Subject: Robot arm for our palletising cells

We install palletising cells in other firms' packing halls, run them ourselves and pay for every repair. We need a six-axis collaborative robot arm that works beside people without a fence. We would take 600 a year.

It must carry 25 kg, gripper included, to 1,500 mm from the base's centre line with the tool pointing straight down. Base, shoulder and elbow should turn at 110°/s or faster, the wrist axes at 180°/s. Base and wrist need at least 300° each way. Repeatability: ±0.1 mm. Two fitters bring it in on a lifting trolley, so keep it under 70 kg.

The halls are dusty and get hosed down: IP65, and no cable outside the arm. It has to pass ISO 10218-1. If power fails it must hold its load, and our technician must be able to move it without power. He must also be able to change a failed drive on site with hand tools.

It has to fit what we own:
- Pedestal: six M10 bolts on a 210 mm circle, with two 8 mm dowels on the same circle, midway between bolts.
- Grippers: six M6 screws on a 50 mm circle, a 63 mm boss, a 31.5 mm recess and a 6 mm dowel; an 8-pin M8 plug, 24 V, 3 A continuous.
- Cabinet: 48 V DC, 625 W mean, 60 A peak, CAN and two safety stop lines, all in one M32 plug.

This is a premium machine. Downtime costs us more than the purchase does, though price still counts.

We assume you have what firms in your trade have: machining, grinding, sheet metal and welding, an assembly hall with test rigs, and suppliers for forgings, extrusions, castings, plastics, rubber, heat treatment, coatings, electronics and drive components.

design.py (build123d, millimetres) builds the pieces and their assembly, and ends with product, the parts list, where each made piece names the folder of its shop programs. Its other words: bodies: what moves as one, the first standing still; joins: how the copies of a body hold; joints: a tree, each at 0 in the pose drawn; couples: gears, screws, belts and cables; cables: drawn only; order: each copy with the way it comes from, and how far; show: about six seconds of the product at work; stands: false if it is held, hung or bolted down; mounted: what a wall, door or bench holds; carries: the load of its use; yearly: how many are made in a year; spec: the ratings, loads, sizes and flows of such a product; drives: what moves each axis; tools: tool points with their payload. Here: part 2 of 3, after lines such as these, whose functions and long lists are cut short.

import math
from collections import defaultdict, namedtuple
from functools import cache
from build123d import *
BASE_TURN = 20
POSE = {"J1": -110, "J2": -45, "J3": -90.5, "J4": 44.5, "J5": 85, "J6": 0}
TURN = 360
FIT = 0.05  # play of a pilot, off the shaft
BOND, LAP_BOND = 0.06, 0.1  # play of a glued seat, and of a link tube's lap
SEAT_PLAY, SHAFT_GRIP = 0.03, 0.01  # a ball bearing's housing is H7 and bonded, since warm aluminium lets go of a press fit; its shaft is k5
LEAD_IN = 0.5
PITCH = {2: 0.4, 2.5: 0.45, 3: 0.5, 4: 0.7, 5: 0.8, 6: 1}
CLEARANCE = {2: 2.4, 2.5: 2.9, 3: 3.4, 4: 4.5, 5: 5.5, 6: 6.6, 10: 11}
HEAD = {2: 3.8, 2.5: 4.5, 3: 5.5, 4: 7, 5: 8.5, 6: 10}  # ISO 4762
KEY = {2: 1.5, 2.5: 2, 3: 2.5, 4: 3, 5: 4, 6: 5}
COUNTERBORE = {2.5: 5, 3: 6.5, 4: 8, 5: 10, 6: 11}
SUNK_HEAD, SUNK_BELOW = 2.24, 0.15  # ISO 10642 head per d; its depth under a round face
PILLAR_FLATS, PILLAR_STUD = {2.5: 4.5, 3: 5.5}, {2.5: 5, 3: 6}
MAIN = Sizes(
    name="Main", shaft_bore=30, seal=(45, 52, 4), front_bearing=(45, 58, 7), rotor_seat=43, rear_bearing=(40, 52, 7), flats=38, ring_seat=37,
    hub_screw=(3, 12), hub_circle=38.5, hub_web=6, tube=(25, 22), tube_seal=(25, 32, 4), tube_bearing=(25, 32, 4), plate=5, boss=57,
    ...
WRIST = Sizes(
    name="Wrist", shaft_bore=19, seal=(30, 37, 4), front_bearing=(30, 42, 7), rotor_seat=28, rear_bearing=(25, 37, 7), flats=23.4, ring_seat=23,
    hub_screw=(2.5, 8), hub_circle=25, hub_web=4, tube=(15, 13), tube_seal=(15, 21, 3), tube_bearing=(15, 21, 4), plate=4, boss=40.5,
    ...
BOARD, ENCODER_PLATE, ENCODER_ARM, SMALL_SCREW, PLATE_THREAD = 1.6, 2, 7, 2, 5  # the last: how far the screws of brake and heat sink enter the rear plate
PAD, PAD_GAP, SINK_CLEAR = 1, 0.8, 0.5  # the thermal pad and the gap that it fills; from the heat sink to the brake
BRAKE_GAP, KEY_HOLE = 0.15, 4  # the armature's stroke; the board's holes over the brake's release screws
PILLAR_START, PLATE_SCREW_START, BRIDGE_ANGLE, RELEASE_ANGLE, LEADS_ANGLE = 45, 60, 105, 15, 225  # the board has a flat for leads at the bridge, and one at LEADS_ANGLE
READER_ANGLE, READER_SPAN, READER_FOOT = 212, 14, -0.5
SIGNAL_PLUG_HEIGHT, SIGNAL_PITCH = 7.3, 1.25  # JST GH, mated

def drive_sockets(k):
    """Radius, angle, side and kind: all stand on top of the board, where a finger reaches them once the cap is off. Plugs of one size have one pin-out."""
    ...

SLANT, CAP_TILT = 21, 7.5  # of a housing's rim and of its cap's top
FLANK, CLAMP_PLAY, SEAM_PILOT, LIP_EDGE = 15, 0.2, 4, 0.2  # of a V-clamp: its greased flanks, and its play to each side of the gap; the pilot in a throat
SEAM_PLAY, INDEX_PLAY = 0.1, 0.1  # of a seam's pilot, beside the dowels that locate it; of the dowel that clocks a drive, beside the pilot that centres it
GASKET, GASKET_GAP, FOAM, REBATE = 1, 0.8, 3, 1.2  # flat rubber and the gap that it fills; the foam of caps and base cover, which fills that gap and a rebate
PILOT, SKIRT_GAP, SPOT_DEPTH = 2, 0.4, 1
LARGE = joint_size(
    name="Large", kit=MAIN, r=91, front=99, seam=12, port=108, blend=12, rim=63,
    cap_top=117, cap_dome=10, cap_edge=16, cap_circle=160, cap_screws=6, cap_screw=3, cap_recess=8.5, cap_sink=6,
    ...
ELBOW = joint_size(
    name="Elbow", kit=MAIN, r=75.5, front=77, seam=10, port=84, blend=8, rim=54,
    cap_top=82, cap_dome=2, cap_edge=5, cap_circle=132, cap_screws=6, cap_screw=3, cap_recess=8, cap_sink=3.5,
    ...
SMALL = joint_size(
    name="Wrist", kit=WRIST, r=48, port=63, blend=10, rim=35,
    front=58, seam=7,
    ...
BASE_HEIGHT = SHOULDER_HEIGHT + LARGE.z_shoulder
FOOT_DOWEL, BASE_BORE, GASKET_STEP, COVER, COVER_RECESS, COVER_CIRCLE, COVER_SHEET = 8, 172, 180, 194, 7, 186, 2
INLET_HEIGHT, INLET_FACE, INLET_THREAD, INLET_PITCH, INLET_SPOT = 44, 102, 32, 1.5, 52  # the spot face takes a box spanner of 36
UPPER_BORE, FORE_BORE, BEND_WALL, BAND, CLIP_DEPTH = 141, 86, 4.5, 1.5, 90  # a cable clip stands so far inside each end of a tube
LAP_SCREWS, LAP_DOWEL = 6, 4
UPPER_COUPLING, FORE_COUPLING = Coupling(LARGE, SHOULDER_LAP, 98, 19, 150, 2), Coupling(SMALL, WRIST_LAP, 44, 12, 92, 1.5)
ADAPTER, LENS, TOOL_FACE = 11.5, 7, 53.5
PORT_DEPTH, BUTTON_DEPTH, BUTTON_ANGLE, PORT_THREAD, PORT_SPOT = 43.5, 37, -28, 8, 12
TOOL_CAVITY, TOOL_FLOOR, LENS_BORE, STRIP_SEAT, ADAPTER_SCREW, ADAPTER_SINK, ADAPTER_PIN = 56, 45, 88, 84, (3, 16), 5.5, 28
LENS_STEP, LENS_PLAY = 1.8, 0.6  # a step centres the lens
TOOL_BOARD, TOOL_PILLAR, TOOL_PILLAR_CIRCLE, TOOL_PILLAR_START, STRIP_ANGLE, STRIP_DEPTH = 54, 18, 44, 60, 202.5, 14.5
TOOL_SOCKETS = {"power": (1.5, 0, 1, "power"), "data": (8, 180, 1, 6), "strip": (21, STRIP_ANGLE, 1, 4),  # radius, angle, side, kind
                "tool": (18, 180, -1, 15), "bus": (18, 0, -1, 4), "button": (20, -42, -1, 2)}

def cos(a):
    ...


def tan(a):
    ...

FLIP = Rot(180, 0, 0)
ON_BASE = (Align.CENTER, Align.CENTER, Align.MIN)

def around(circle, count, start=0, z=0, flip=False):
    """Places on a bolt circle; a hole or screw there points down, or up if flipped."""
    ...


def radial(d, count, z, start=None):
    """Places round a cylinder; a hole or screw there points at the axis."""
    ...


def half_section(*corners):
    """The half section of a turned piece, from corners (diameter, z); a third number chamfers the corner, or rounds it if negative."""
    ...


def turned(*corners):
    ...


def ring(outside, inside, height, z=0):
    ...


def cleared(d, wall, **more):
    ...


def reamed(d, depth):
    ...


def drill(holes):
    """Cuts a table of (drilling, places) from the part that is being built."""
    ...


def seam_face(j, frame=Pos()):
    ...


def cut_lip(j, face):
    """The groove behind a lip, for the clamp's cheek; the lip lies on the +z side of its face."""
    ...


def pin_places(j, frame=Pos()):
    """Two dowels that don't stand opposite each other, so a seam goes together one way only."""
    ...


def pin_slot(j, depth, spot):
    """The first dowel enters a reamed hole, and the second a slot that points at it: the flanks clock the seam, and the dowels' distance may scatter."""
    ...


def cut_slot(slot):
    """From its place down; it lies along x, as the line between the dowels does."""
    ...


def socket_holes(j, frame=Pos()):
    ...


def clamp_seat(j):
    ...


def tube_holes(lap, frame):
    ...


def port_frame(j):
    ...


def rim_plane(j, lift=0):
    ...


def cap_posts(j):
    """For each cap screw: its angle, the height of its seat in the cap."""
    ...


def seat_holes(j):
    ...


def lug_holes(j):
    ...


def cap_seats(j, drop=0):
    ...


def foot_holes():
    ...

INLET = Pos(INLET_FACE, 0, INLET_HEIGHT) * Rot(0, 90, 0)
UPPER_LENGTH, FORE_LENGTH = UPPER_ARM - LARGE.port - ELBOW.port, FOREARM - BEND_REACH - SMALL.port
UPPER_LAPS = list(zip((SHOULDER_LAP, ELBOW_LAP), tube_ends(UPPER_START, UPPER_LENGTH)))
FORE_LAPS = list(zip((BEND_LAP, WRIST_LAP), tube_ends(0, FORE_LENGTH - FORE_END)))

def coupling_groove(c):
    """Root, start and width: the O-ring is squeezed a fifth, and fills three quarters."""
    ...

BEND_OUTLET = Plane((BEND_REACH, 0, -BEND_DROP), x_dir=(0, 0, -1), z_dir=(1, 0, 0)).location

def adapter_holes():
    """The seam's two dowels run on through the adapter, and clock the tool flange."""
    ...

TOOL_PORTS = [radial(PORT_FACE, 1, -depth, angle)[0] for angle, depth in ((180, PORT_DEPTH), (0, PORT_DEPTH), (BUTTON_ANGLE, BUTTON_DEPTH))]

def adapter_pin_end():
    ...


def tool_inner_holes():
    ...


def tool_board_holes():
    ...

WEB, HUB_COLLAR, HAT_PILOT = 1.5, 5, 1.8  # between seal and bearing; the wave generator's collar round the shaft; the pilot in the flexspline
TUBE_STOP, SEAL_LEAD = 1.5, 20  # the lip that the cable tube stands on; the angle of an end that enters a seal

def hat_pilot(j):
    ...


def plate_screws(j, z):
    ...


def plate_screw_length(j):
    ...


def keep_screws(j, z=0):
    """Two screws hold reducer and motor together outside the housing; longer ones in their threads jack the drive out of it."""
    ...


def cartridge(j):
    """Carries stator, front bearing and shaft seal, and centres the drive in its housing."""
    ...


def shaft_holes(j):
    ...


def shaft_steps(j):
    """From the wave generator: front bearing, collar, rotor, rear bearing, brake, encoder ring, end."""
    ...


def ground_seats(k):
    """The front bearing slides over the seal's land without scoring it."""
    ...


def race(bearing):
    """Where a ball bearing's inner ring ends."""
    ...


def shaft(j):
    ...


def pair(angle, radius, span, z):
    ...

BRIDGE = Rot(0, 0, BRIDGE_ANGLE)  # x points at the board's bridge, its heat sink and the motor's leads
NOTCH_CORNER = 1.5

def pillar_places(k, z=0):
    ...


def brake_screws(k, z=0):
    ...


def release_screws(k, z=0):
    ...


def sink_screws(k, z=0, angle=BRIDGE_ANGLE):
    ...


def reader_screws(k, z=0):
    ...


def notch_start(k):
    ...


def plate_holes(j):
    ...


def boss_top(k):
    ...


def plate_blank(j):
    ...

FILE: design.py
def rear_plate(j):
    """Closes the cartridge, and carries the rear bearing, the brake, the reader, the heat sink and the board's pillars."""
    with BuildPart() as part:
        add(plate_blank(j))
        with BuildSketch():  # the motor's leads are laid into an open notch, with their plugs on
            with Locations(BRIDGE * Pos(notch_start(j.kit), 0)):
                RectangleRounded(j.r, j.kit.notch, NOTCH_CORNER, align=(Align.MIN, Align.CENTER))
        extrude(amount=j.kit.plate, both=True, mode=Mode.SUBTRACT)
        drill(plate_holes(j))
    return part.part


def flange_holes(j):
    return [(cleared(j.screw, j.flange, counterbore=(COUNTERBORE[j.screw], j.screw + 0.5)), around(j.spline_circle, j.screws, flip=True)),
            (reamed(j.pin[0], j.flange + 0.5), [pin_places(j)[0] * FLIP])]


def flange_slot(j):
    return pin_slot(j, j.flange + 0.5, pin_places(j)[1] * FLIP)


@cache
def flange_blank(j):
    (outside, inside), pilot, collar = j.kit.tube, j.throat - SEAM_PLAY, j.flange + PILOT
    seat, recess = outside - SEAT_PLAY + BOND, j.throat - 2 * SEAM_PILOT
    return turned((recess, -SEAM_PILOT, LEAD_IN), (pilot, -SEAM_PILOT, LEAD_IN), (pilot, 0), (j.lip, 0, LIP_EDGE), (j.lip, collar, 0.3), (j.spline + FIT, collar, 0.3), (j.spline + FIT, j.flange),
                  (seat, j.flange, LEAD_IN), (seat, TUBE_STOP), (inside, TUBE_STOP), (inside, 0, 0.3), (recess, 0, -1))


def output_flange(j):
    """Screwed through the circular spline to the bearing's inner ring; its rim is the lip for the clamp."""
    with BuildPart() as part:
        add(flange_blank(j))
        cut_lip(j, Pos())
        drill(flange_holes(j))
        cut_slot(flange_slot(j))
    return part.part


def tube_length(j):
    return math.ceil(j.z_encoder + ENCODER_PLATE - j.z_flange - TUBE_STOP)


def cable_tube(j, stock=0):
    """Guards the harness from the motor shaft, and brings the output's angle back to the encoder. It is ground for its seal and its bearing, and stands in that bearing while its bond cures."""
    (nominal, inside), end, lead = j.kit.tube, tube_length(j), 0.4
    outside = nominal - SEAT_PLAY + 2 * stock
    with BuildPart() as part:
        revolve(half_section((inside, 0), (outside, 0, 0.3 + stock), (outside, end - (lead + stock) / tan(SEAL_LEAD)), (outside - 2 * (lead + stock), end), (inside, end, 0.2)), Axis.Z)
    return part.part


def sink_heights(k):
    """Of the room over the brake, and of the whole."""
    return k.brake[1] + SINK_CLEAR, k.board_at - k.plate


def sink_outline(k):
    with BuildSketch() as outline:
        with Locations((k.sink_from, 0)):
            Rectangle(k.board_flat - k.sink_from, k.sink_width, align=(Align.MIN, Align.CENTER))
        Circle(k.board_d / 2, mode=Mode.INTERSECT)
    return outline.sketch


def sink_holes(k):
    return [(cleared(k.pillar, sink_heights(k)[1]), [p * FLIP for p in sink_screws(k, angle=0)])]


def heat_sink(k):
    """Takes the bridge's heat, through a pad under the board, down two legs beside the brake to the rear plate; the motor's leads pass between the legs."""
    room, height = sink_heights(k)
    with BuildPart() as part:
        extrude(sink_outline(k), height)
        Cylinder(k.brake[0] / 2 + SINK_CLEAR, room, align=ON_BASE, mode=Mode.SUBTRACT)
        Box(k.board_d, k.notch, room, align=ON_BASE, mode=Mode.SUBTRACT)
        with Locations((0, 0, height - PAD_GAP)):
            Box(k.board_d, k.pad, PAD_GAP, align=ON_BASE, mode=Mode.SUBTRACT)
        drill(sink_holes(k))
    return part.part


def encoder_screws(k, z=0):
    return around(k.encoder_circle, 2, 90, z)


def encoder_plate(k):
    """Carries the fixed half of the output encoder, which has no bearing and touches nothing that turns."""
    rim = k.encoder[0] / 2 + 0.5
    with BuildPart() as part:
        with BuildSketch() as plate:
            Circle(rim)
            with PolarLocations(k.pillar_circle / 4, 3, PILLAR_START):
                SlotCenterToCenter(k.pillar_circle / 2, ENCODER_ARM)
            fillet(plate.vertices().filter_by(lambda v: abs(math.hypot(v.X, v.Y) - rim) < 0.01 and abs(v.Y) > 0.1), 2)
            Circle(k.tube[0] / 2 + 1, mode=Mode.SUBTRACT)
            with Locations(pillar_places(k)):
                Circle(CLEARANCE[k.pillar] / 2, mode=Mode.SUBTRACT)
            with Locations(encoder_screws(k)):
                Circle(CLEARANCE[SMALL_SCREW] / 2, mode=Mode.SUBTRACT)
        extrude(amount=ENCODER_PLATE)
    return part.part


def drive_board(k):
    """Its hole passes the output encoder's hub, so the board is changed with that left on the tube."""
    with BuildPart() as part:
        with BuildSketch():
            Circle(k.board_d / 2)
            with Locations([Rot(0, 0, angle) * Pos(k.board_flat, 0) for angle in (BRIDGE_ANGLE, LEADS_ANGLE)]):
                Rectangle(k.board_d, k.board_d, align=(Align.MIN, Align.CENTER), mode=Mode.SUBTRACT)
            Circle(k.board_hole / 2, mode=Mode.SUBTRACT)
            with Locations(pillar_places(k) + sink_screws(k)):
                Circle(k.pillar / 2 + 0.1, mode=Mode.SUBTRACT)
            with Locations(release_screws(k)):
                Circle(KEY_HOLE / 2, mode=Mode.SUBTRACT)
            with Locations([spot for radius, angle, _, kind in drive_sockets(k).values() if kind == "power" for spot in pair(angle, radius, k.power_pitch, 0)]):
                Circle(k.power_pin / 2, mode=Mode.SUBTRACT)
            with Locations([BRIDGE * Pos(k.motor_at, i * k.phase_pitch) for i in (-1, 0, 1)]):
                Circle(k.phase_pin / 2, mode=Mode.SUBTRACT)
        extrude(amount=BOARD)
    return part.part


def make_large_motor_cartridge():
    return cartridge(LARGE)


def make_elbow_motor_cartridge():
    return cartridge(ELBOW)


def make_wrist_motor_cartridge():
    return cartridge(SMALL)


def make_large_motor_shaft():
    return shaft(LARGE)


def make_elbow_motor_shaft():
    return shaft(ELBOW)


def make_wrist_motor_shaft():
    return shaft(SMALL)


def make_large_rear_plate():
    return rear_plate(LARGE)


def make_elbow_rear_plate():
    return rear_plate(ELBOW)


def make_wrist_rear_plate():
    return rear_plate(SMALL)


def make_large_output_flange():
    return output_flange(LARGE)


def make_elbow_output_flange():
    return output_flange(ELBOW)


def make_wrist_output_flange():
    return output_flange(SMALL)


def make_large_cable_tube():
    return cable_tube(LARGE)


def make_elbow_cable_tube():
    return cable_tube(ELBOW)


def make_wrist_cable_tube():
    return cable_tube(SMALL)


def make_main_heat_sink():
    return heat_sink(MAIN)


def make_wrist_heat_sink():
    return heat_sink(WRIST)


def make_main_encoder_plate():
    return encoder_plate(MAIN)


def make_wrist_encoder_plate():
    return encoder_plate(WRIST)


def make_main_drive_board():
    return drive_board(MAIN)


def make_wrist_drive_board():
    return drive_board(WRIST)


# ================================================================ bought pieces, to their catalogue sizes; but for screws, sockets and button
HAT_WALL, FOOT_PLATE, WASHER = 0.8, 1.5, 0.5


def plain_holes(d, spots, length):
    with Locations(spots):
        Cylinder(d / 2, 2 * length, mode=Mode.SUBTRACT)


def screw(d, length, sunk=False):
    """ISO 4762, or ISO 10642 if sunk."""
    head = [(d, (1 - SUNK_HEAD) * d / 2), (SUNK_HEAD * d, 0), (0, 0)] if sunk else [(d, 0), (HEAD[d], 0), (HEAD[d], d, d / 10), (0, d)]
    with BuildPart() as part:
        revolve(half_section((0, -length), (d, -length, d / 10), *head), Axis.Z)
        with BuildSketch(Plane.XY.offset(0 if sunk else d)):
            RegularPolygon((0.6 * d if sunk else KEY[d]) / 2, 6, major_radius=False)
        extrude(amount=-d / 2, mode=Mode.SUBTRACT)
    return part.part


PILLAR_THREAD = 7


def pillar(d, length):
    with BuildPart() as part:
        with BuildSketch():
            RegularPolygon(PILLAR_FLATS[d] / 2, 6, major_radius=False, rotation=30)
        extrude(amount=length)
        Cylinder(d / 2, PILLAR_STUD[d], align=(Align.CENTER, Align.CENTER, Align.MAX))
        plain_holes(d, [Pos(0, 0, length)], PILLAR_THREAD)
    return part.part


def dowel(d, length):
    return turned((0, 0), (d, 0, d / 10), (d, length, d / 10), (0, length))


def roller_race(j, gap):
    """The crossed rollers are drawn as a ridge on the inner ring"""
    d, middle, size = (j.mount_circle + j.spline_circle) / 2 + gap, j.bearing_width / 2, 0.6 * j.screw
    return [(d, middle - size), (d + 2 * size, middle), (d, middle + size)]


def keep_seat(j):
    """From the reducer's face on the cartridge down to the heads of the screws that hold the two together."""
    return j.cartridge_flange - 0.5 - j.keep_screw[1]


def face_seals(j):
    """Bores of the O-rings that keep the grease inside the screw circles: in the circular spline's face, and in the flexspline's."""
    return [round((inside + circle - CLEARANCE[j.screw]) / 2 - j.cord) for inside, circle in ((j.flex, j.spline_circle), (hat_pilot(j), j.mount_circle))]


def face_groove(bore, cord, z):
    """Its middle at z: the O-ring is squeezed a fifth, and fills three quarters."""
    add(ring(bore + 2.35 * cord, bore - 0.35 * cord, 0.8 * cord, z - 0.4 * cord), mode=Mode.SUBTRACT)


def outer_ring(j):
    track, d = roller_race(j, 0.3), j.keep_screw[0]
    with BuildPart() as part:
        revolve(half_section((track[0][0], 1), (j.reducer, 1, LEAD_IN), (j.reducer, j.bearing_width), (track[0][0], j.bearing_width), *track[::-1]), Axis.Z)
        plain_holes(CLEARANCE[j.screw], around(j.mount_circle, j.screws), j.bearing_width)
        plain_holes(CLEARANCE[d], keep_screws(j), j.bearing_width)
        plain_holes(COUNTERBORE[d], keep_screws(j), j.bearing_width + j.flex_flange + keep_seat(j))
    return part.part


def inner_ring_thread(j):
    return j.flange_screw - (j.flange - j.screw - 0.5) - j.spline_width + 2.5


def inner_ring(j):
    track, top = roller_race(j, 0), j.bearing_width - 0.5
    with BuildPart() as part:
        revolve(half_section((j.flex + 3, 0), (track[0][0], 0), *track, (track[0][0], top), (j.flex + 3, top)), Axis.Z)
        plain_holes(j.screw, around(j.spline_circle, j.screws), inner_ring_thread(j))
    return part.part


def circular_spline(j):
    with BuildPart() as part:
        revolve(half_section((j.flex + 0.3, 0), (j.spline, 0, 0.3), (j.spline, j.spline_width), (j.flex + 0.3, j.spline_width)), Axis.Z)
        plain_holes(CLEARANCE[j.screw], around(j.spline_circle, j.screws), j.spline_width)
        face_groove(face_seals(j)[0], j.cord, 0.4 * j.cord)
    return part.part


def flexspline(j):
    mouth, back, inside = j.z_spline + 0.5 - j.z_flex, j.flex_flange - HAT_PILOT - 0.3, j.flex - 2 * HAT_WALL
    with BuildPart() as part:
        revolve(half_section((inside, mouth), (j.flex, mouth), (j.flex, back - HAT_WALL), (hat_pilot(j), back - HAT_WALL), (hat_pilot(j), 0), (j.reducer, 0), (j.reducer, j.flex_flange),
                             (hat_pilot(j) + 0.02, j.flex_flange), (hat_pilot(j) + 0.02, back + 0.2), (hat_pilot(j) - 2, back), (inside, back)), Axis.Z)
        plain_holes(CLEARANCE[j.screw], around(j.mount_circle, j.screws), j.flex_flange)
        plain_holes(CLEARANCE[j.keep_screw[0]], keep_screws(j), j.flex_flange)
        face_groove(face_seals(j)[1], j.cord, j.flex_flange - 0.4 * j.cord)
    return part.part


def wave_generator(j):
    """The oval cam's thin bearing is drawn round"""
    k, outside, front = j.kit, j.flex - 2 * HAT_WALL - 0.2, 0.5 - j.spline_width
    well, land = k.hub_circle + HEAD[k.hub_screw[0]] + 2, ground_seats(k)[0] + 0.02
    with BuildPart() as part:
        revolve(half_section((well, front), (outside, front), (outside, 0), (land + 6, 0), (land + 6, HUB_COLLAR), (land, HUB_COLLAR, 0.3), (land, 0),
                             (k.tube[0] + 2, 0), (k.tube[0] + 2, -k.hub_web), (well, -k.hub_web)), Axis.Z)
        with BuildSketch(Plane.XY.offset(front)):
            Circle(0.47 * outside)
            Ellipse(0.42 * outside, 0.405 * outside, mode=Mode.SUBTRACT)
        extrude(amount=2, mode=Mode.SUBTRACT)
        plain_holes(CLEARANCE[k.hub_screw[0]], around(k.hub_circle, 4, 45, -k.hub_web), k.hub_web)
    return part.part


def stator_slots(j):
    inner, outer = j.air_gap / 2 + 1.5, j.stator / 2 - j.stator / 19
    with BuildSketch() as slots:
        with PolarLocations((inner + outer) / 2, j.slots):
            Rectangle(outer - inner, 1.7 * j.air_gap / j.slots)
    return slots.sketch


def stator(j):
    """A stack of insulated laminations, 0.35 thick; drawn as one solid"""
    with BuildPart() as part:
        add(turned((j.air_gap, 0), (j.stator, 0, 0.3), (j.stator, j.stack, 0.3), (j.air_gap, j.stack)))
        extrude(stator_slots(j), j.stack, mode=Mode.SUBTRACT)
    return part.part


def winding(j):
    with BuildPart() as part:
        extrude(stator_slots(j), j.stack)
        for near, far in ((0, -j.end_turns), (j.stack, j.stack + j.end_turns)):
            add(turned((j.air_gap + 2, near), (j.stator - 4, near), (j.stator - 4, far, 1), (j.air_gap + 2, far, 1)))
    return part.part


def rotor(j):
    bore, outside, end = j.kit.rotor_seat, j.air_gap - 1.2, j.stack + 2
    with BuildPart() as part:
        revolve(half_section((bore, 0, LEAD_IN), (outside, 0), (outside, end), (bore, end, LEAD_IN)), Axis.Z)
        with PolarLocations(outside / 2, j.slots + 2):  # gaps between the magnets
            Box(5, 1.2, end, align=ON_BASE, mode=Mode.SUBTRACT)
    return part.part


def bearing_inner(bearing):
    bore, _, width = bearing
    return turned((bore, 0, 0.3), (race(bearing), 0), (race(bearing), width), (bore, width, 0.3))


def bearing_outer(bearing):
    _, outside, width = bearing
    return turned((race(bearing) + 0.5, 0), (outside, 0, 0.3), (outside, width, 0.3), (race(bearing) + 0.5, width))


def shaft_seal(bore, outside, width):
    """Its rubber rim is 0.2 over the nominal size, and its lip 0.2 under."""
    return turned((outside + 0.2, 0), (outside + 0.2, width), (bore + 1.5, width), (bore - 0.2, 1), (bore + 1.2, 0.5), (bore + 3, width - 1), (outside - 2, width - 1), (outside - 2, 0))


def o_ring(bore, cord):
    with BuildPart() as part:
        Torus((bore + cord) / 2, cord / 2)
    return part.part


def brake_levels(k):
    """Drawn released. From its end plate up: the disc, the armature, the magnet."""
    plate, disc, armature = k.brake_plates
    return plate + FIT, plate + FIT + disc + BRAKE_GAP, plate + FIT + disc + BRAKE_GAP + armature


def brake_body(k):
    """End plate and magnet on three posts, centred on the rear plate's boss. Its two release screws, turned in by hand, draw the armature back against the springs."""
    (d, height), magnet, head = k.brake, brake_levels(k)[2], k.pillar
    bore, boss = k.rear_bearing[1] - 2, boss_top(k) - k.plate + 0.1
    with BuildPart() as part:
        add(turned((k.boss + FIT, 0, 0.3), (d, 0), (d, k.brake_plates[0]), (bore, k.brake_plates[0]), (bore, boss), (k.boss + FIT, boss)))
        add(turned((k.rear_bearing[0] + 2, magnet), (d, magnet), (d, height, 0.3), (k.rear_bearing[0] + 2, height)))
        with Locations(brake_screws(k)):
            Cylinder(HEAD[k.pillar] / 2, magnet, align=ON_BASE)
        with Locations(release_screws(k, height)):
            Cylinder(HEAD[head] / 2, head, align=ON_BASE)
        with BuildSketch(Plane.XY.offset(height + head)):
            with Locations(release_screws(k)):
                RegularPolygon(KEY[head] / 2, 6, major_radius=False)
        extrude(amount=-head / 2, mode=Mode.SUBTRACT)
        plain_holes(CLEARANCE[k.pillar], brake_screws(k), height)
    return part.part


def brake_disc(k):
    """Lined on both faces; it floats on the shaft's two flats."""
    with BuildPart() as part:
        with BuildSketch(Plane.XY.offset(brake_levels(k)[0])):
            Circle((k.brake_circle - HEAD[k.pillar] - 1) / 2)
            with BuildSketch(mode=Mode.SUBTRACT):
                Circle(k.rear_bearing[0] / 2)
                Rectangle(k.flats + FIT, 2 * k.flats, mode=Mode.INTERSECT)
        extrude(amount=k.brake_plates[1])
    return part.part


def brake_armature(k):
    with BuildPart() as part:
        add(ring(k.brake[0], k.rear_bearing[0] + 2, k.brake_plates[2], brake_levels(k)[1]))
        plain_holes(HEAD[k.pillar] + 0.1, brake_screws(k), k.brake[1])
    return part.part


def thermal_pad(k):
    with BuildPart() as part:
        Box(k.board_flat - k.sink_from - 1, k.pad - 1, PAD, align=(Align.MIN, Align.CENTER, Align.MIN))
    return part.part


READER = (6, 8)


def reader(k):
    """Read head on a post that stands outside the brake; its arm reaches over the brake to the ring."""
    top, reach = k.ring_at + k.ring[1] - k.plate, k.reader_at - k.ring[0] / 2 - 0.4
    with BuildPart() as part:
        Box(*READER, top, align=ON_BASE)
        with Locations((0, 0, top)):
            Box(reach, READER[1], k.ring[1], align=(Align.MAX, Align.CENTER, Align.MAX))
        with BuildSketch():
            with Locations((READER_FOOT, 0)):
                SlotCenterToCenter(READER_SPAN, 5, rotation=90)
        extrude(amount=FOOT_PLATE)
        plain_holes(CLEARANCE[SMALL_SCREW], pair(0, READER_FOOT, READER_SPAN, 0), FOOT_PLATE)
    return part.part


ENCODER_THREAD, SET_SCREW, HUB_GAP = 5, 3, 1.5


def set_screw_place(k):
    """In the encoder's hub, under a hole in its body; the key comes in over the board, between two pillars."""
    return radial(k.tube[0] + 2 * SET_SCREW, 1, -(k.encoder[1] + HUB_GAP) / 2, LEADS_ANGLE)[0]


def set_screw():
    with BuildPart() as part:
        revolve(half_section((0, -SET_SCREW), (SET_SCREW, -SET_SCREW, 0.35), (SET_SCREW, 0), (0, 0)), Axis.Z)
        with BuildSketch():
            RegularPolygon(SET_SCREW / 4, 6, major_radius=False)
        extrude(amount=-1.2, mode=Mode.SUBTRACT)
    return part.part


def encoder_body(k):
    with BuildPart() as part:
        add(ring(k.encoder[0], k.tube[0] + 2 * SET_SCREW + 1, k.encoder[1], -k.encoder[1]))
        plain_holes(CLEARANCE[SET_SCREW], [set_screw_place(k)], k.encoder[1])
        plain_holes(SMALL_SCREW, encoder_screws(k), ENCODER_THREAD)
    return part.part


def encoder_hub(k):
    with BuildPart() as part:
        add(ring(k.tube[0] + 2 * SET_SCREW, k.tube[0], k.encoder[1] - HUB_GAP, -k.encoder[1]))
        plain_holes(SET_SCREW, [set_screw_place(k)], 2 * SET_SCREW)
    return part.part


def plug_size(kind, k=WRIST):
    """Of a socket with its plug in: across, along and high."""
    return k.power_plug if kind == "power" else k.motor_plug if kind == "motor" else (4.2, SIGNAL_PITCH * kind + 3.25, SIGNAL_PLUG_HEIGHT)


def plug(kind, k=WRIST):
    across, along, high = plug_size(kind, k)
    with BuildPart() as part:
        Box(across, along, 0.7 * high, align=ON_BASE)
        chamfer(part.edges().filter_by(Axis.Z).group_by(Axis.Y)[0], 0.8)  # its key
        Box(across - 1, along - 1, high, align=ON_BASE)
    return part.part


def round_socket(thread, length, hexagon, barrel, height, pins):
    """A threaded panel socket with recessed pins; hexagon: across its corners, and high enough for a spanner."""
    with BuildPart() as part:
        revolve(half_section((0, -length), (thread, -length), (thread, 0), (barrel, 0.1), (barrel, height, 0.4), (0, height)), Axis.Z)
        with BuildSketch():
            RegularPolygon(hexagon[0] / 2, 6)
        extrude(amount=hexagon[1])
        plain_holes(0.7 * barrel, [Pos(0, 0, height)], height / 2)
        with Locations(around(0.45 * barrel, pins, 0, height / 2)):
            Cylinder(barrel / 22, height / 3, align=ON_BASE)
    return part.part


def phase_lane(k, n):
    """Of the motor's leads in their grommet: -1, 0 and 1 are the phases, and the thermistor's lies beside them."""
    return n * (k.phase_wire + 0.2) if n < 2 else 1.5 * k.phase_wire + 0.9


def lead_grommet(k):
    """Split; it slides into the rear plate's notch."""
    with BuildPart() as part:
        with BuildSketch():
            RectangleRounded(2 * (k.leads_at - notch_start(k)), k.notch, NOTCH_CORNER)
            SlotOverall(2 * phase_lane(k, 2) + 1.4, k.phase_wire + 0.1, rotation=90, mode=Mode.SUBTRACT)
        extrude(amount=k.plate)
    return part.part


BUSH_COLLAR = 1


def tube_bush(k):
    """Split, smooth and round-edged: it keeps the harness off the tube's edge, and doesn't grip it."""
    hole, bore = k.tube[1] + 0.06, k.tube[1] - 1.6
    return turned((bore, -6), (hole, -6, 0.3), (hole, 0), (k.tube[0], 0), (k.tube[0], BUSH_COLLAR), (bore, BUSH_COLLAR, -0.8))


def wire_pitch(k):
    return k.wire + 0.2


CLIP = (16, 14, 4)  # wide, long, and from the wall to the wires


def cable_clip(bore, k):
    """Its foam pad follows the tube's wall; the three wires snap in through a slit, side by side, into a slot 0.2 narrower than they are."""
    wide, long, stand = CLIP
    with BuildPart() as part:
        with BuildSketch():
            with Locations((bore / 2 - stand, 0)):
                Rectangle(2 * stand, wide)
                SlotOverall(2 * wire_pitch(k) + k.wire, k.wire - 0.2, rotation=90, mode=Mode.SUBTRACT)
                Rectangle(stand, 2, align=(Align.MAX, Align.CENTER), mode=Mode.SUBTRACT)
            Circle(bore / 2, mode=Mode.INTERSECT)
        extrude(amount=long / 2, both=True)
    return part.part


INLET_LENGTH, PORT_LENGTH = 15, 7


def button():
    return turned((0, -PORT_LENGTH), (PORT_THREAD, -PORT_LENGTH), (PORT_THREAD, 0), (10, 0), (10, 1.2, 0.4), (6.5, 1.2), (6.5, 2, -0.6), (0, 2))


# ================================================================ the pieces
ALLOY, CAST, WHITE, BLUE, BRIGHT = "aluminium 6061-T6", "aluminium A356", "#ececec paint", "#1a2370 rubber", "polished aluminium"  # the A356 is heat treated to T6
CLAMP_STUFF = {LARGE: ("aluminium 7075-T6", "aluminium"), ELBOW: ("aluminium 7075-T6", "aluminium"), SMALL: ("alloy steel 42CrMo4", "blackened steel")}
pieces, shapes, places, bodies = {}, {}, defaultdict(list), defaultdict(list)
joins, joints, couples, drives, cables, order = [], [], [], [], [], []


def made(name, material, finish, **more):
    folder = name.lower().replace(" ", "_")
    pieces[name], shapes[name] = {"folder": folder, "material": material, "finish": finish, **more}, globals()["make_" + folder]
    return name


def bought(name, sold_as, shape, **more):
    pieces[name], shapes[name] = {"bought": sold_as, **more}, shape
    return name


def thread(d, start, end, male=False, pitch=None):
    return {"male": male, "d": d, "pitch": pitch or PITCH[d], "from": [round(v, 3) for v in start], "to": [round(v, 3) for v in end]}


def screws(d, length, sunk=False):
    return bought(f"{'Countersunk screw' if sunk else 'Screw'} M{d}x{length}", f"{'ISO10642' if sunk else 'ISO4762'} M{d}x{length}", lambda: screw(d, length, sunk))


def pillars(d, length):
    return bought(f"Pillar M{d}x{length}", f"hexagon spacer M{d} x {length}, male and female", lambda: pillar(d, length), material="free-cutting steel 11SMnPb30", finish="zinc steel",
                  threads=[thread(d, (0, 0, 0), (0, 0, -PILLAR_STUD[d]), male=True), thread(d, (0, 0, length), (0, 0, length - PILLAR_THREAD))])


def dowels(d, length):
    return bought(f"Dowel {d}x{length}", f"ISO2338 {d}x{length}", lambda: dowel(d, length))


def o_rings(bore, cord):
    return bought(f"O-ring {bore:g}x{cord}", f"ORING {bore:g}x{cord}", lambda: o_ring(bore, cord))


def shaft_seals(name, size):
    return bought(name, "radial shaft seal {} x {} x {}, FKM".format(*size), lambda: shaft_seal(*size), material="rubber FKM", finish="black rubber")


def plugs(kind, k=WRIST):
    name, sold_as = {"power": ("Main power plug", "XT60 keyed power connector pair, 60 A") if k is MAIN else ("Power plug", "XT30 keyed power connector pair, 30 A"),
                     "motor": (f"{k.name} motor plug", "MR60 keyed motor connector pair, 60 A peak" if k is MAIN else "MR30 keyed motor connector pair, 30 A peak")}.get(
        kind, (f"Signal plug {kind} way", f"JST GH latching connector pair, {kind} way"))
    return bought(name, sold_as, lambda: plug(kind, k), material="PA6", finish="#e0b020 plastic" if kind in ("power", "motor") else "#efe8d0 plastic")


REDUCERS = {  # N m: mean, repeated peak and momentary torque, and the bearing's tilting moment
    LARGE: (586, 841, 1530, 849), ELBOW: (281, 459, 892, 580), SMALL: (64, 107, 191, 187)}


def reducer_parts(j):
    """The splines are drawn without their teeth"""
    sold_as = f"strain wave reducer, {j.reducer} across, {j.ratio}:1, " + "{} Nm mean, {} Nm peak, {} Nm momentary, hat type with crossed roller bearing for {} Nm".format(*REDUCERS[j])
    grams = {LARGE: (1750, 1350, 850, 500, 650), ELBOW: (1000, 800, 480, 300, 360), SMALL: (290, 215, 125, 80, 100)}[j]
    tapped_ring = [thread(j.screw, p.position, p.position + (0, 0, inner_ring_thread(j))) for p in around(j.spline_circle, j.screws)]
    parts = (("bearing outer ring", outer_ring, {}), ("bearing inner ring", inner_ring, {"threads": tapped_ring}), ("circular spline", circular_spline, {}),
             ("flexspline", flexspline, {}), ("wave generator", wave_generator, {}))
    return [bought(f"{j.name} {part}", sold_as, lambda f=f: f(j), material="bearing steel 100Cr6", finish="steel", grams=g, **more) for (part, f, more), g in zip(parts, grams)]


# Wound for the joints' speeds: at 3354, 3025 and 3535 rpm their back EMF is 39, 38 and 37 V.
MOTORS = {  # N m rated and peak; N m an ampere; rated watts; grams of core, winding and rotor
    LARGE: (5.2, 10, 0.11, 1850, (1450, 700, 750)), ELBOW: (3.2, 6, 0.12, 1050, (700, 365, 505)), SMALL: (0.9, 1.6, 0.1, 340, (180, 90, 95))}
GEAR_EFFICIENCY = 0.8

# A brake holds one and a half times its joint's load, and in a stop slips at 1110, 490 and 130 N m there, under the reducer's momentary torque.
BRAKES = {  # N m; grams of body, armature and disc
    LARGE: (5.5, (480, 105, 40)), ELBOW: (3.2, (480, 105, 40)), SMALL: (1, (135, 28, 10))}


def motor_parts(j):
    rated, peak, constant, watts, grams = MOTORS[j]
    core = f"frameless brushless motor kit with thermistor, {j.stator} across, 48 V {watts} W, {rated} Nm rated, {peak} Nm peak, {constant} Nm/A"
    return (bought(f"{j.name} stator", core, lambda: stator(j), material="electrical steel M270-35A", finish="blackened steel", grams=grams[0]),
            bought(f"{j.name} stator winding", core, lambda: winding(j), material="copper", finish="copper", grams=grams[1]),
            bought(f"{j.name} rotor", core, lambda: rotor(j), material="steel C45", finish="nickel", grams=grams[2]))


def brake_parts(j):
    k, (torque, grams) = j.kit, BRAKES[j]
    sold_as = f"spring-applied friction brake with release screws, {k.brake[0]} across, {torque} Nm, 24 V {k.brake_watts} W to lift, held at 10 V"
    parts = (("brake", brake_body, "steel DC01", "zinc steel"), ("brake armature", brake_armature, "steel C45", "zinc steel"), ("brake disc", brake_disc, "steel C45", "#6b4a2b plastic"))
    return [bought(f"{j.name} {part}", sold_as, lambda f=f: f(k), material=material, finish=finish, grams=g) for (part, f, material, finish), g in zip(parts, grams)]


def bearing_parts(bearing):
    number = {(15, 21): 6702, (25, 32): 6705, (25, 37): 6805, (30, 42): 6806, (40, 52): 6808, (45, 58): 6809}[bearing[:2]]
    sold_as = "BEARING 6805" if number == 6805 else f"ball bearing {number}-2RS, {bearing[0]} x {bearing[1]} x {bearing[2]}"
    more = {} if number == 6805 else {"material": "bearing steel 100Cr6", "finish": "steel"}
    return (bought(f"Bearing {number} inner ring", sold_as, lambda: bearing_inner(bearing), **more),
            bought(f"Bearing {number} outer ring", sold_as, lambda: bearing_outer(bearing), **more))


# ================================================================ placing, and the order of assembly
def fit(piece, body, *spots):
    """Places copies of a piece on a body, and gives their names."""
    names = [f"{piece}-{len(places[piece]) + i + 1}" for i in range(len(spots))]
    places[piece] += spots
    bodies[body] += names
    return names


def point(frame, x=0, y=0, z=0):
    return [round(v, 3) for v in (frame * Pos(x, y, z)).position]


def way(frame, x=0, y=0, z=1):
    return [round(v, 5) for v in ((frame * Pos(x, y, z)).position - frame.position).normalized()]


def put(copies, frame, side=1, travel=260):
    """A step: the copies come along the frame's z."""
    return {"put": copies, "from": way(frame, z=side), "travel": travel}


def stretched(piece, body, frame):
    """Closed rings: each is slipped over its neighbour before the seam is joined, and drawn into place last; "opened" stands for that"""
    return {"put": fit(made(piece, "rubber NBR", BLUE), body, frame), "in_place": "opened"}


def seam_pins(j, body, link, frame):
    """The two dowels of a socket, pressed into it."""
    pins = fit(dowels(*j.pin), body, *[p * Pos(0, 0, -j.pin_depth) for p in socket_holes(j, frame)[1]])
    joins.extend([pin, link, "press"] for pin in pins)
    return put(pins, frame, travel=30)


def close_seam(j, body, seam, *lips):
    """The halves of a clamp go over both lips from the sides; the key reaches each screw through the gap."""
    sides = [seam_face(j, seam) * Rot(0, 0, angle) for angle in (0, 180)]
    halves = fit(made(f"{j.name} clamp half", *CLAMP_STUFF[j]), body, *sides)
    joins.extend([half, lip, "clamp"] for half in halves for lip in lips)
    seats = [side * clamp_seat(j) for side in sides]
    return [put([name], seat, travel=j.r) for name, seat in zip(halves + fit(screws(*j.clamp_screw), body, *seats), 2 * seats)]


def link_tube(name, body, frame, bore, length, k):
    """A tube with a cable clip near each end; gives its name and its steps."""
    tube = fit(made(name + " tube", ALLOY, BRIGHT), body, frame)
    clip = bought(name + " cable clip", f"self-adhesive cable clip for three wires of {k.wire}, with a pad for a {bore} bore", lambda: cable_clip(bore, k), material="PA6", finish="black plastic")
    clips = fit(clip, body, *[frame * Pos(0, 0, z) for z in (CLIP_DEPTH, length - CLIP_DEPTH)])
    joins.extend([clip, tube[0], "glue"] for clip in clips)
    return tube[0], [{"put": tube}, put(clips[:1], frame, -1, 120), put(clips[1:], frame, 1, 120)]


def close_lap(body, tube, inner, way_in, lap, end):
    """A spigot is bonded into a tube's end, then dowelled and screwed. way_in: the copy or group that brings it."""
    (_, heads), (_, (index,)) = tube_holes(lap, end)
    length, seats = 2 * math.floor(((lap.outside - lap.d) / 2 + lap.wall - 0.5) / 2), [p * Pos(0, 0, -SUNK_BELOW) for p in heads]
    pin = fit(dowels(LAP_DOWEL, length), body, index * Pos(0, 0, -length - 0.5))
    joins.extend([[inner, tube, "glue"], [pin[0], inner, "press"]])
    return [put([way_in], end, -1, lap.length + 20), put(pin, index, travel=length + 10),
            *(put([name], seat, travel=lap.screw[1] + 10) for name, seat in zip(fit(screws(*lap.screw, sunk=True), body, *seats), seats))]


def link_coupling(name, c, body, frame):
    """With its O-ring; gives its name and its group."""
    piece, (_, start, width) = fit(made(name, ALLOY, "aluminium"), body, frame), coupling_groove(c)
    seal = fit(o_rings(c.joint.throat - 2 * c.cord, c.cord), body, frame * Pos(0, 0, start + width / 2))
    return piece[0], {"group": name.lower(), "steps": [{"put": piece}, {"put": seal, "in_place": "opened"}]}


def socket_place(radius, angle, side):
    """On a board, whose underside is z = 0."""
    return Rot(0, 0, angle) * Pos(radius, 0, BOARD) if side > 0 else Rot(0, 0, angle) * Pos(radius, 0, 0) * FLIP


def board_group(name, piece, body, frame, sockets, k=WRIST):
    board = fit(made(piece, "FR4", "green"), body, frame)
    steps = [{"put": board}]
    for side in (1, -1):
        some = [fit(plugs(kind, k), body, frame * socket_place(radius, angle, side))[0] for radius, angle, on, kind in sockets.values() if on == side]
        joins.extend([name, board[0], "solder"] for name in some)  # only the socket is soldered; its plug, drawn as one with it, pulls out
        steps += [put(some, frame, side, 30)] * bool(some)
    return [{"group": name, "steps": steps}, put(["@" + name], frame)]


def cable(d, colour, *stretches):
    """Each stretch is (body, frame, [(point, direction), ...])."""
    cables.append({"d": d, "finish": colour + " rubber", "through": [[body, point(frame, *p), way(frame, *to)] for body, frame, path in stretches for p, to in path]})


UP, DOWN = Vector(0, 0, 1), Vector(0, 0, -1)


def contact(socket, k, z, n=0):
    """Where a wire enters its plug, n pitches from the middle; z is the board's top."""
    radius, angle, _, kind = socket
    pitch = {"power": k.power_pitch, "motor": k.phase_pitch}.get(kind, SIGNAL_PITCH)
    return (Rot(0, 0, angle) * Pos(radius, n * pitch, z + plug_size(kind, k)[2])).position


def arch(start, end, d):
    """A wire's way up from start, over and down to end."""
    across, bend = Vector(end.X - start.X, end.Y - start.Y, 0), 3.1 * d
    bend = across.length / 2 if across.length < 2 * bend + 2 else bend
    level, to = max(start.Z, end.Z), across.normalized()
    a, b = Vector(start.X, start.Y, level), Vector(end.X, end.Y, level)
    path = [(start, UP), (a, UP), (a + to * bend + UP * bend, to), (b - to * bend + UP * bend, to), (b, DOWN), (end, DOWN)]
    return [step for step, before in zip(path, [None, *path]) if not before or (step[0] - before[0]).length > 0.5]


def local_leads(j, body, frame):
    """Motor, thermistor, brake and motor encoder rise past the board's flats and arch into their plugs, with slack to pull these; the output encoder's lead comes down to its own."""
    k, rear, sockets = j.kit, frame * Pos(0, 0, j.z_rear), drive_sockets(j.kit)
    top, edge, at = k.board_at + BOARD, k.board_flat + k.phase_wire / 2 + 0.3, lambda angle, *p: (Rot(0, 0, angle) * Pos(*p)).position
    lead = lambda d, colour, path, angle, y, name, n=0: cable(d, colour, (body, rear, path + arch(at(angle, edge, y, k.board_at), contact(sockets[name], k, top, n), d)))
    for lane, d, colour, name in ((-1, k.phase_wire, "yellow", "motor"), (0, k.phase_wire, "green", "motor"), (1, k.phase_wire, "blue", "motor"), (2, 1, "white", "thermistor")):
        y = phase_lane(k, lane)
        rise = [(at(BRIDGE_ANGLE, x, y, z), UP) for x, z in ((k.leads_at, -PILOT - 1), (k.leads_at, k.plate), (edge, k.plate + k.brake[1]))]
        lead(d, colour, rise, BRIDGE_ANGLE, y, name, lane * (name == "motor"))
    for n, colour in ((-0.5, "red"), (0.5, "black")):
        y = 2 + n * SIGNAL_PITCH
        x, z = math.sqrt(k.brake[0] ** 2 / 4 - y**2), k.plate + k.brake[1] - 6
        lead(1, colour, [(at(LEADS_ANGLE, x, y, z), at(LEADS_ANGLE, 1, 0, 0)), (at(LEADS_ANGLE, edge, y, z + edge - x), UP)], LEADS_ANGLE, y, "brake", 2 * n)
    leave, rise = at(READER_ANGLE, k.reader_at, READER[1] / 2, k.plate + 8), at(LEADS_ANGLE, edge, -0.5, k.plate + 8)
    lead(1.2, "grey", [(leave, rise - leave), (rise + UP * (rise - leave).length, UP)], LEADS_ANGLE, -0.5, "motor encoder")
    radius, angle, _, _ = sockets["output encoder"]
    plug_top, height = top + SIGNAL_PLUG_HEIGHT, top + k.upper_pillar - 0.8
    cable(1.2, "grey", (body, rear * Rot(0, 0, angle), [((k.encoder[0] / 2, 0, height), (1, 0, 0)), ((radius - height + plug_top, 0, height), (1, 0, 0)), ((radius, 0, plug_top), DOWN)]))


Built = namedtuple("Built", "housing flange group")


def build_joint(name, j, frame, seam, shell, driven, speed):
    """One joint, built on the bench; gives its housing, its output flange and its group. frame: its housing's; shell, driven: the bodies of housing and flange."""
    k, spin, inward = j.kit, name + " rotor", name in ("J1", "J2")
    at = lambda z: frame * Pos(0, 0, z)
    out = lambda z: seam * Pos(0, 0, z - j.z_shoulder)
    on = lambda z, spots: [at(z) * p for p in spots]
    rear, front = lambda copies: put(copies, frame), lambda copies: put(copies, frame, -1, 330)
    bearing = lambda size, z, inner, outer: [fit(part, body, at(z))[0] for part, body in zip(bearing_parts(size), (inner, outer))]

    # motor: the shaft gets its rotor, bearings and inner seal first, and goes into the stator on a guide; the outer seal follows over a sleeve
    cup = fit(made(f"{j.name} motor cartridge", ALLOY, "aluminium"), shell, at(j.z_cartridge))
    core, coil, magnets = motor_parts(j)
    core, coil, magnets = fit(core, shell, at(j.z_stator)), fit(coil, shell, at(j.z_stator)), fit(magnets, spin, at(j.z_stator - 1))
    axle = fit(made(f"{j.name} motor shaft", "alloy steel 42CrMo4", "steel"), spin, at(j.z_bearing))
    plate = fit(made(f"{j.name} rear plate", ALLOY, "aluminium"), shell, at(j.z_rear))
    z_front = j.z_floor - k.front_bearing[2]
    bearings = [bearing(k.front_bearing, z_front, spin, shell), bearing(k.rear_bearing, j.z_rear - PILOT, spin, shell)]
    seal, inner_seal = fit(shaft_seals(f"{k.name} shaft seal", k.seal), shell, at(z_front - WEB - k.seal[2])), fit(shaft_seals(f"{k.name} tube seal", k.tube_seal), spin, at(j.z_bearing))
    guard = fit(bought(f"{k.name} lead grommet", f"split slide-in grommet for a notch of {k.notch}", lambda: lead_grommet(k), material="rubber EPDM", finish="black rubber"),
                shell, at(j.z_rear) * BRIDGE * Pos(k.leads_at, 0, 0))
    joins.extend([[core[0], cup[0], "glue"], [magnets[0], axle[0], "glue"], [seal[0], cup[0], "press"], [inner_seal[0], axle[0], "press"], [guard[0], plate[0], "glue"],
                  [bearings[0][1], cup[0], "glue"], [bearings[1][1], plate[0], "glue"], *([inner, axle[0], "press"] for inner, _ in bearings)])
    steps = [{"put": cup}, rear(core + coil), {"group": name + " shaft", "steps": [{"put": axle}, rear(magnets), front(bearings[0]), rear(bearings[1]), front(inner_seal)]}, rear([f"@{name} shaft"]),
             rear(plate), rear(guard), rear(fit(screws(j.plate_screw, plate_screw_length(j)), shell, *on(j.z_rear, plate_screws(j, k.plate)))), front(seal)]

    # reducer and output
    spots = ((shell, at(j.z_bearing)), (driven, out(j.z_bearing)), (driven, out(j.z_spline)), (shell, at(j.z_flex)), (spin, at(j.z_bearing)))
    reducer = [fit(part, *spot)[0] for part, spot in zip(reducer_parts(j), spots)]
    faces = ((driven, out(j.z_spline + j.cord / 2)), (shell, at(j.z_cartridge - j.cord / 2)))
    rings = [fit(o_rings(bore, j.cord), *face) for bore, face in zip(face_seals(j), faces)]
    flange = fit(made(f"{j.name} output flange", "aluminium 7075-T6", "aluminium"), driven, out(j.z_flange))
    tube = fit(made(f"{j.name} cable tube", "steel C45", "steel"), driven, out(j.z_flange + TUBE_STOP))
    steady = bearing(k.tube_bearing, j.z_bearing + shaft_steps(j)[-1] - k.tube_bearing[2], driven, spin)
    joins.extend([[tube[0], flange[0], "glue"], [steady[0], tube[0], "glue"], [steady[1], axle[0], "glue"]])
    steps += [{"group": name + " reducer", "steps": [{"put": reducer}, front(rings[0]), rear(rings[1])]}, front([f"@{name} reducer"]),
              front(fit(screws(*j.keep_screw), shell, *on(j.z_cartridge, keep_screws(j, keep_seat(j))))), front(fit(screws(*k.hub_screw), spin, *on(j.z_bearing - k.hub_web, shaft_holes(j)[0][1]))),
              {"group": name + " output", "steps": [{"put": flange}, rear(tube)]}, front([f"@{name} output"]),
              front(fit(screws(j.screw, j.flange_screw), driven, *[out(j.z_flange + j.screw + 0.5) * p for p in flange_holes(j)[0][1]])), rear(steady)]

    # brake, motor encoder and heat sink
    z_plate, z_board = j.z_rear + k.plate, j.z_rear + k.board_at
    brake = [fit(part, body, at(z_plate))[0] for part, body in zip(brake_parts(j), (shell, shell, spin))]
    scale_ring = fit(bought(f"{k.name} motor encoder ring", f"magnetic encoder ring with a vernier track, {k.ring[0]} across", lambda: ring(k.ring[0], k.ring_seat, k.ring[1]),
                            material="stainless steel 430", finish="blackened steel"), spin, at(j.z_rear + k.ring_at))
    head = fit(bought(f"{k.name} motor encoder reader", f"absolute encoder read head 5 V, 17 bit, for a {k.ring[0]} ring", lambda: reader(k), material="PA6-GF30", finish="black plastic"),
               shell, at(z_plate) * Rot(0, 0, READER_ANGLE) * Pos(k.reader_at, 0, 0))
    sink = fit(made(f"{k.name} heat sink", ALLOY, "aluminium"), shell, at(z_plate) * BRIDGE)
    pad = fit(bought(f"{k.name} thermal pad", f"self-adhesive thermal pad, {PAD} thick, 3 W/mK", lambda: thermal_pad(k), material="rubber", finish="#7c8aa0 rubber"),
              shell, at(z_board - PAD_GAP) * BRIDGE * Pos(k.sink_from, 0, 0))
    joins.extend([[scale_ring[0], axle[0], "glue"], [pad[0], sink[0], "glue"]])
    steps += [rear(brake), rear(fit(screws(k.pillar, k.brake[1] + PLATE_THREAD), shell, *on(z_plate, brake_screws(k, k.brake[1])))), rear(scale_ring),
              rear(head), rear(fit(screws(SMALL_SCREW, 6), shell, *on(z_plate, reader_screws(k, FOOT_PLATE)))), rear(sink), rear(pad)]

    # board and output encoder
    absolute = f"bearingless multi-turn absolute encoder kit 5 V, 20 bit, counts turns without a battery, bore {k.tube[0]}"
    case = fit(bought(f"{k.name} output encoder", absolute, lambda: encoder_body(k), material=ALLOY, finish="black paint", grams=round(k.encoder[0] ** 2 / 100),
                      threads=[thread(SMALL_SCREW, p.position, p.position - (0, 0, ENCODER_THREAD)) for p in encoder_screws(k)]), shell, at(j.z_encoder))
    grub = set_screw_place(k)
    collar = fit(bought(f"{k.name} output encoder hub", absolute, lambda: encoder_hub(k), material="stainless steel 303", finish="steel",
                        threads=[thread(SET_SCREW, grub.position, (grub * Pos(0, 0, -SET_SCREW)).position)]), driven, at(j.z_encoder))
    lock = fit(bought(f"Set screw M{SET_SCREW}x{SET_SCREW}", f"ISO4026 M{SET_SCREW}x{SET_SCREW}", set_screw), driven, at(j.z_encoder) * grub * Pos(0, 0, -SEAT_PLAY / 2))
    stay = fit(made(f"{k.name} encoder plate", "aluminium 5052-H32", "aluminium"), shell, at(j.z_encoder))
    bushes = fit(bought(f"{k.name} tube bush", f"split cable bush for a {k.tube[1]} hole", lambda: tube_bush(k), material="acetal (POM)", finish="black plastic"),
                 driven, out(j.z_flange) * FLIP, out(j.z_flange + TUBE_STOP + tube_length(j)))
    joins.extend([bush, tube[0], "press"] for bush in bushes)
    steps += [rear(fit(pillars(k.pillar, k.board_at - k.plate), shell, *on(z_plate, pillar_places(k)))),
              *board_group(name + " board", f"{k.name} drive board", shell, at(z_board), drive_sockets(k), k),
              rear(fit(screws(k.pillar, k.board_at - k.plate + 2 + PLATE_THREAD), shell, *on(z_board + BOARD, sink_screws(k)))),
              rear(fit(pillars(k.pillar, k.upper_pillar), shell, *on(z_board + BOARD, pillar_places(k)))), rear(case + collar), put(lock, at(j.z_encoder) * grub, travel=20), rear(stay),
              rear(fit(screws(k.pillar, 6), shell, *on(j.z_encoder + ENCODER_PLATE, pillar_places(k))) + fit(screws(SMALL_SCREW, 6), shell, *on(j.z_encoder + ENCODER_PLATE, encoder_screws(k)))),
              front(bushes[:1]), rear(bushes[1:])]

    # the drive goes into its housing
    casting = fit(made(f"{j.name} housing", CAST, WHITE), shell, frame)
    index = fit(dowels(*j.dowel), shell, frame * seat_holes(j)[1][1][0] * FLIP * Pos(0, 0, 0.5 - j.cartridge_flange))
    joins.append([index[0], casting[0], "press"])
    posts = [fit(pillars(j.cap_screw, length), shell, frame * spot)[0] for (_, _, length, _), spot in zip(cap_posts(j), lug_holes(j)[0][1])]
    pins = [] if j is ELBOW else [seam_pins(j, shell, casting[0], frame * port_frame(j))]
    group = {"group": name, "steps": [{"put": casting}, *pins, front(index), rear(posts), {"group": name + " drive", "steps": steps}, front([f"@{name} drive"]),
                                      front(fit(screws(j.screw, j.mount_screw), shell, *on(j.z_bearing + 1, around(j.mount_circle, j.screws, flip=True))))]}

    # with the flexspline fixed the output turns the same way as the motor, at 1 : ratio + 1
    parent, child = (driven, shell) if inward else (shell, driven)
    axis, ratio = {"at": point(frame), "axis": way(frame)}, j.ratio + 1
    # every axis may make a turn each way; where links would meet first, as at the elbow, the controller's limits stop it
    joints.append({"name": name, "type": "hinge", "on": parent, "moves": child, **axis, "range": [-TURN - POSE[name], TURN - POSE[name]]})
    joints.append({"name": spin, "type": "hinge", "on": shell, "moves": spin, **axis})
    couples.append({"follows": spin, "drive": name, "ratio": -ratio if inward else ratio, "between": [reducer[4], reducer[3 if inward else 2]], "unit": True})
    # stretched out with the rated load, J2 holds 600 N m: a little over its reducer's mean torque, which counts over a cycle, and under its motor's continuous 670
    rated, peak = (min(int(torque * ratio * GEAR_EFFICIENCY), limit) for torque, limit in zip(MOTORS[j][:2], REDUCERS[j]))
    drives.append({"joint": name, "by": core + magnets, "rated": rated, "peak": peak, "speed": speed, "brake": True})
    local_leads(j, shell, frame)
    return Built(casting[0], flange[0], group)


def close_joint(j, frame, shell):
    """The cap with its gasket, once the harness is plugged in; a nylon washer seals each screw."""
    seal = fit(made(f"{j.name} gasket", "foam", "#d8d8d8 rubber"), shell, frame * rim_plane(j, (GASKET_GAP + REBATE) / 2 / cos(SLANT)).location * Pos(0, 0, -(GASKET_GAP + REBATE) / 2))
    lid = fit(made(f"{j.name} cap", "PC-ABS", "#ececec plastic"), shell, frame)
    joins.append([seal[0], lid[0], "glue"])
    washer, seats = bought(f"Nylon washer M{j.cap_screw}", f"NYLON M{j.cap_screw}", lambda: ring(2 * j.cap_screw + 1, j.cap_screw + 0.2, WASHER)), [frame * p for p in cap_seats(j)]
    return [{"group": lid[0] + " with gasket", "steps": [{"put": lid}, put(seal, frame, -1, 30)]}, put([f"@{lid[0]} with gasket"], frame, travel=120), put(fit(washer, shell, *seats), frame, travel=40),
            put(fit(screws(j.cap_screw, 8), shell, *[seat * Pos(0, 0, WASHER) for seat in seats]), frame, travel=40)]


# ---- The chain: each seam is the shoulder of a socket, with z toward the joint that plugs into it
def next_to(seam, j, name):
    """The housing of a joint whose output flange stands in this seam's socket."""
    return seam * Rot(0, 0, POSE[name]) * Pos(0, 0, -j.z_shoulder)


def seam_of(housing_frame, j, name):
    """The socket that a housing's output flange carries."""
    return housing_frame * Pos(0, 0, j.z_shoulder) * Rot(0, 0, POSE[name])


BASE = Rot(0, 0, BASE_TURN)
SEAM1 = BASE * Pos(0, 0, BASE_HEIGHT)
HOUSING1 = next_to(SEAM1, LARGE, "J1")
SEAM2 = HOUSING1 * port_frame(LARGE)
HOUSING2 = next_to(SEAM2, LARGE, "J2")
UPPER = HOUSING2 * port_frame(LARGE)
UPPER_TOP = UPPER * Pos(0, 0, UPPER_LENGTH) * FLIP
HOUSING3 = UPPER_TOP * port_frame(ELBOW).inverse()
SEAM3 = seam_of(HOUSING3, ELBOW, "J3")
FORE = SEAM3 * BEND_OUTLET
FORE_TOP = FORE * Pos(0, 0, FORE_LENGTH) * FLIP
HOUSING4 = FORE_TOP * port_frame(SMALL).inverse()
SEAM4 = seam_of(HOUSING4, SMALL, "J4")
HOUSING5 = SEAM4 * port_frame(SMALL).inverse()
SEAM5 = seam_of(HOUSING5, SMALL, "J5")
HOUSING6 = SEAM5 * port_frame(SMALL).inverse()
SEAM6 = seam_of(HOUSING6, SMALL, "J6")
CHAIN = (  # name, size, housing, seam, body of the housing, body of the output, degrees a second
    ("J1", LARGE, HOUSING1, SEAM1, "shoulder", "base", 125), ("J2", LARGE, HOUSING2, SEAM2, "upper arm", "shoulder", 125), ("J3", ELBOW, HOUSING3, SEAM3, "upper arm", "forearm", 150),
    ("J4", SMALL, HOUSING4, SEAM4, "forearm", "wrist 1", 210), ("J5", SMALL, HOUSING5, SEAM5, "wrist 1", "wrist 2", 210), ("J6", SMALL, HOUSING6, SEAM6, "wrist 2", "tool", 210))


def build_base():
    """Gives the base's name and its steps."""
    base = fit(made("Base", CAST, "chrome"), "base", BASE)
    inlet = bought("Base connector", "M32 hybrid power and data socket, 48 V 60 A, IP67", lambda: round_socket(INLET_THREAD, INLET_LENGTH, (41.5, 7), 30, 24, 8), material="brass C360", finish="nickel",
                   grams=130, threads=[thread(INLET_THREAD, (0, 0, 0), (0, 0, -INLET_LENGTH), True, INLET_PITCH)])
    under = BASE * Pos(0, 0, COVER_RECESS)
    return base[0], [{"put": base}, seam_pins(LARGE, "base", base[0], SEAM1), put(fit(inlet, "base", BASE * INLET), BASE * INLET, travel=50),
                     put(fit(made("Base gasket", "foam", "black rubber"), "base", under), BASE, -1, 20),
                     put(fit(made("Base cover", "aluminium 5052-H32", "aluminium"), "base", under * Pos(0, 0, -COVER_SHEET)), BASE, -1, 20),
                     put(fit(screws(3, 8), "base", *[BASE * p * Pos(0, 0, COVER_SHEET) for p in foot_holes()[2][1]]), BASE, -1, 20)]


def build_tool():
    """Gives the adapter's name and the group of the tool end."""
    board, flange = SEAM6 * Pos(0, 0, TOOL_PILLAR - TOOL_FLOOR), fit(made("Tool flange", ALLOY, BRIGHT), "tool", SEAM6)
    steps, stem = [{"put": flange}], {"material": "brass C360", "finish": "nickel", "threads": [thread(PORT_THREAD, (0, 0, 0), (0, 0, -PORT_LENGTH), True, 1)]}
    fittings = (bought("Tool socket", "M8 sensor socket, 8 pins, 24 V, 1.5 A a pin, IP67", lambda: round_socket(PORT_THREAD, PORT_LENGTH, (10.5, 3.5), 7.5, 6, 8), **stem),
                bought("Tool bus socket", "M8 sensor socket, 4 pins, RS485 and analogue input, IP67", lambda: round_socket(PORT_THREAD, PORT_LENGTH, (11.5, 3.5), 8.5, 9, 4), **stem),
                bought("Hand guiding button", "sealed push button M8, IP67", button, **stem))
    steps += [put(fit(part, "tool", SEAM6 * spot), SEAM6 * spot, travel=20) for part, spot in zip(fittings, TOOL_PORTS)]
    strip = fit(bought("LED strip", "flexible RGB LED strip 5 V 2 W, 5 wide, self-adhesive", lambda: ring(STRIP_SEAT + 2.6, STRIP_SEAT, 5), material="PC", finish="#3a7bff plastic"),
                "tool", SEAM6 * Pos(0, 0, -ADAPTER - LENS + LENS_STEP + 0.1))
    seals = fit(made("Lens gasket", "silicone", "#8cc4ff rubber"), "tool", *[SEAM6 * Pos(0, 0, -ADAPTER - z) for z in (LENS, GASKET)])
    adapter = fit(made("Tool adapter", ALLOY, BRIGHT), "tool", SEAM6)
    pins = fit(dowels(SMALL.pin[0], ADAPTER_PIN), "tool", *pin_places(SMALL, SEAM6 * Pos(0, 0, adapter_pin_end())))
    joins.extend([[strip[0], flange[0], "glue"], *([pin, adapter[0], "press"] for pin in pins)])
    steps += [put(fit(pillars(2.5, TOOL_PILLAR), "tool", *[SEAM6 * p for p in tool_inner_holes()[0][1]]), SEAM6), *board_group("tool board", "Tool board", "tool", board, TOOL_SOCKETS),
              put(fit(screws(2.5, 6), "tool", *[board * Pos(0, 0, BOARD) * p for p in tool_board_holes()]), SEAM6), put(strip, SEAM6),
              put(seals[:1], SEAM6), put(fit(made("Light lens", "PC", "#8cc4ff plastic"), "tool", SEAM6 * Pos(0, 0, GASKET_GAP - ADAPTER - LENS)), SEAM6), put(seals[1:], SEAM6),
              put(adapter, SEAM6), put(pins, SEAM6), put(fit(screws(*ADAPTER_SCREW), "tool", *[SEAM6 * p * Pos(0, 0, -ADAPTER_SINK) for p in adapter_holes()[0][1]]), SEAM6)]
    return adapter[0], {"group": "tool end", "steps": steps}


def build_arm():
    base, steps = build_base()
    j1, j2, j3, j4, j5, j6 = (build_joint(*c) for c in CHAIN)
    order.extend([*steps, j1.group, put(["@J1"], SEAM1, travel=60), *close_seam(LARGE, "base", SEAM1, base, j1.flange),
                  j2.group, put(["@J2"], SEAM2, travel=60), *close_seam(LARGE, "shoulder", SEAM2, j1.housing, j2.flange)])

    # each link is bonded in a fixture, which holds its two axes parallel, and is then clamped on
    tube, steps = link_tube("Upper arm", "upper arm", UPPER, UPPER_BORE, UPPER_LENGTH, MAIN)
    (root, group), ((near, start), (far, end)) = link_coupling("Upper arm coupling", UPPER_COUPLING, "upper arm", UPPER), UPPER_LAPS
    steps += [group, *close_lap("upper arm", tube, root, "@upper arm coupling", near, UPPER * start), j3.group, *close_lap("upper arm", tube, j3.housing, "@J3", far, UPPER * end)]
    order.extend([{"group": "upper link", "steps": steps}, put(["@upper link"], UPPER, travel=60), *close_seam(LARGE, "upper arm", UPPER, j2.housing, root)])
    tube, steps = link_tube("Forearm", "forearm", FORE, FORE_BORE, FORE_LENGTH, WRIST)
    (tip, group), ((near, start), (far, end)) = link_coupling("Forearm coupling", FORE_COUPLING, "forearm", FORE_TOP), FORE_LAPS
    bend = fit(made("Elbow bend", CAST, WHITE), "forearm", SEAM3)[0]
    steps += [*close_lap("forearm", tube, bend, bend, near, FORE * start), seam_pins(ELBOW, "forearm", bend, SEAM3), group, *close_lap("forearm", tube, tip, "@forearm coupling", far, FORE * end)]
    order.extend([{"group": "fore link", "steps": steps}, put(["@fore link"], SEAM3, -1, 40), *close_seam(ELBOW, "forearm", SEAM3, bend, j3.flange)])

    adapter, tool_end = build_tool()
    order.extend([j4.group, put(["@J4"], FORE, travel=40), *close_seam(SMALL, "forearm", FORE_TOP, j4.housing, tip),
                  j5.group, put(["@J5"], SEAM4, -1, 40), *close_seam(SMALL, "wrist 1", SEAM4, j5.housing, j4.flange),
                  j6.group, put(["@J6"], SEAM5, -1, 40), *close_seam(SMALL, "wrist 2", SEAM5, j6.housing, j5.flange),
                  tool_end, put(["@tool end"], SEAM6, -1, 60), *close_seam(SMALL, "tool", SEAM6, adapter, j6.flange)])
    for _, j, frame, seam, shell, driven, _ in CHAIN:
        order.extend([*close_joint(j, frame, shell), stretched(f"{j.name} seam ring", driven, seam)])
    order.extend([stretched("Shoulder band", "upper arm", UPPER), stretched("Elbow band", "upper arm", UPPER_TOP), stretched("Bend band", "forearm", FORE), stretched("Wrist band", "forearm", FORE_TOP)])


# ================================================================ the harness: 0 V, +48 V, and a shielded cable with the CAN pair and two stop lines, from board to board
WIRES = (("black", "power", -1), ("red", "power", 0), ("violet", "data", 1))  # colour, kind and lane


def back(path):
    return [(p, -Vector(to)) for p, to in path[::-1]]


def to_plug(j, start, name, kind, n, d):
    """From a point over to a plug of the joint's board; the arch is the lead's slack."""
    k = j.kit
    end = contact(drive_sockets(k)[f"{name} {kind}"], k, j.z_encoder - k.upper_pillar, (n + 0.5) * (kind == "power"))
    return arch(start(end.Z), end, d)
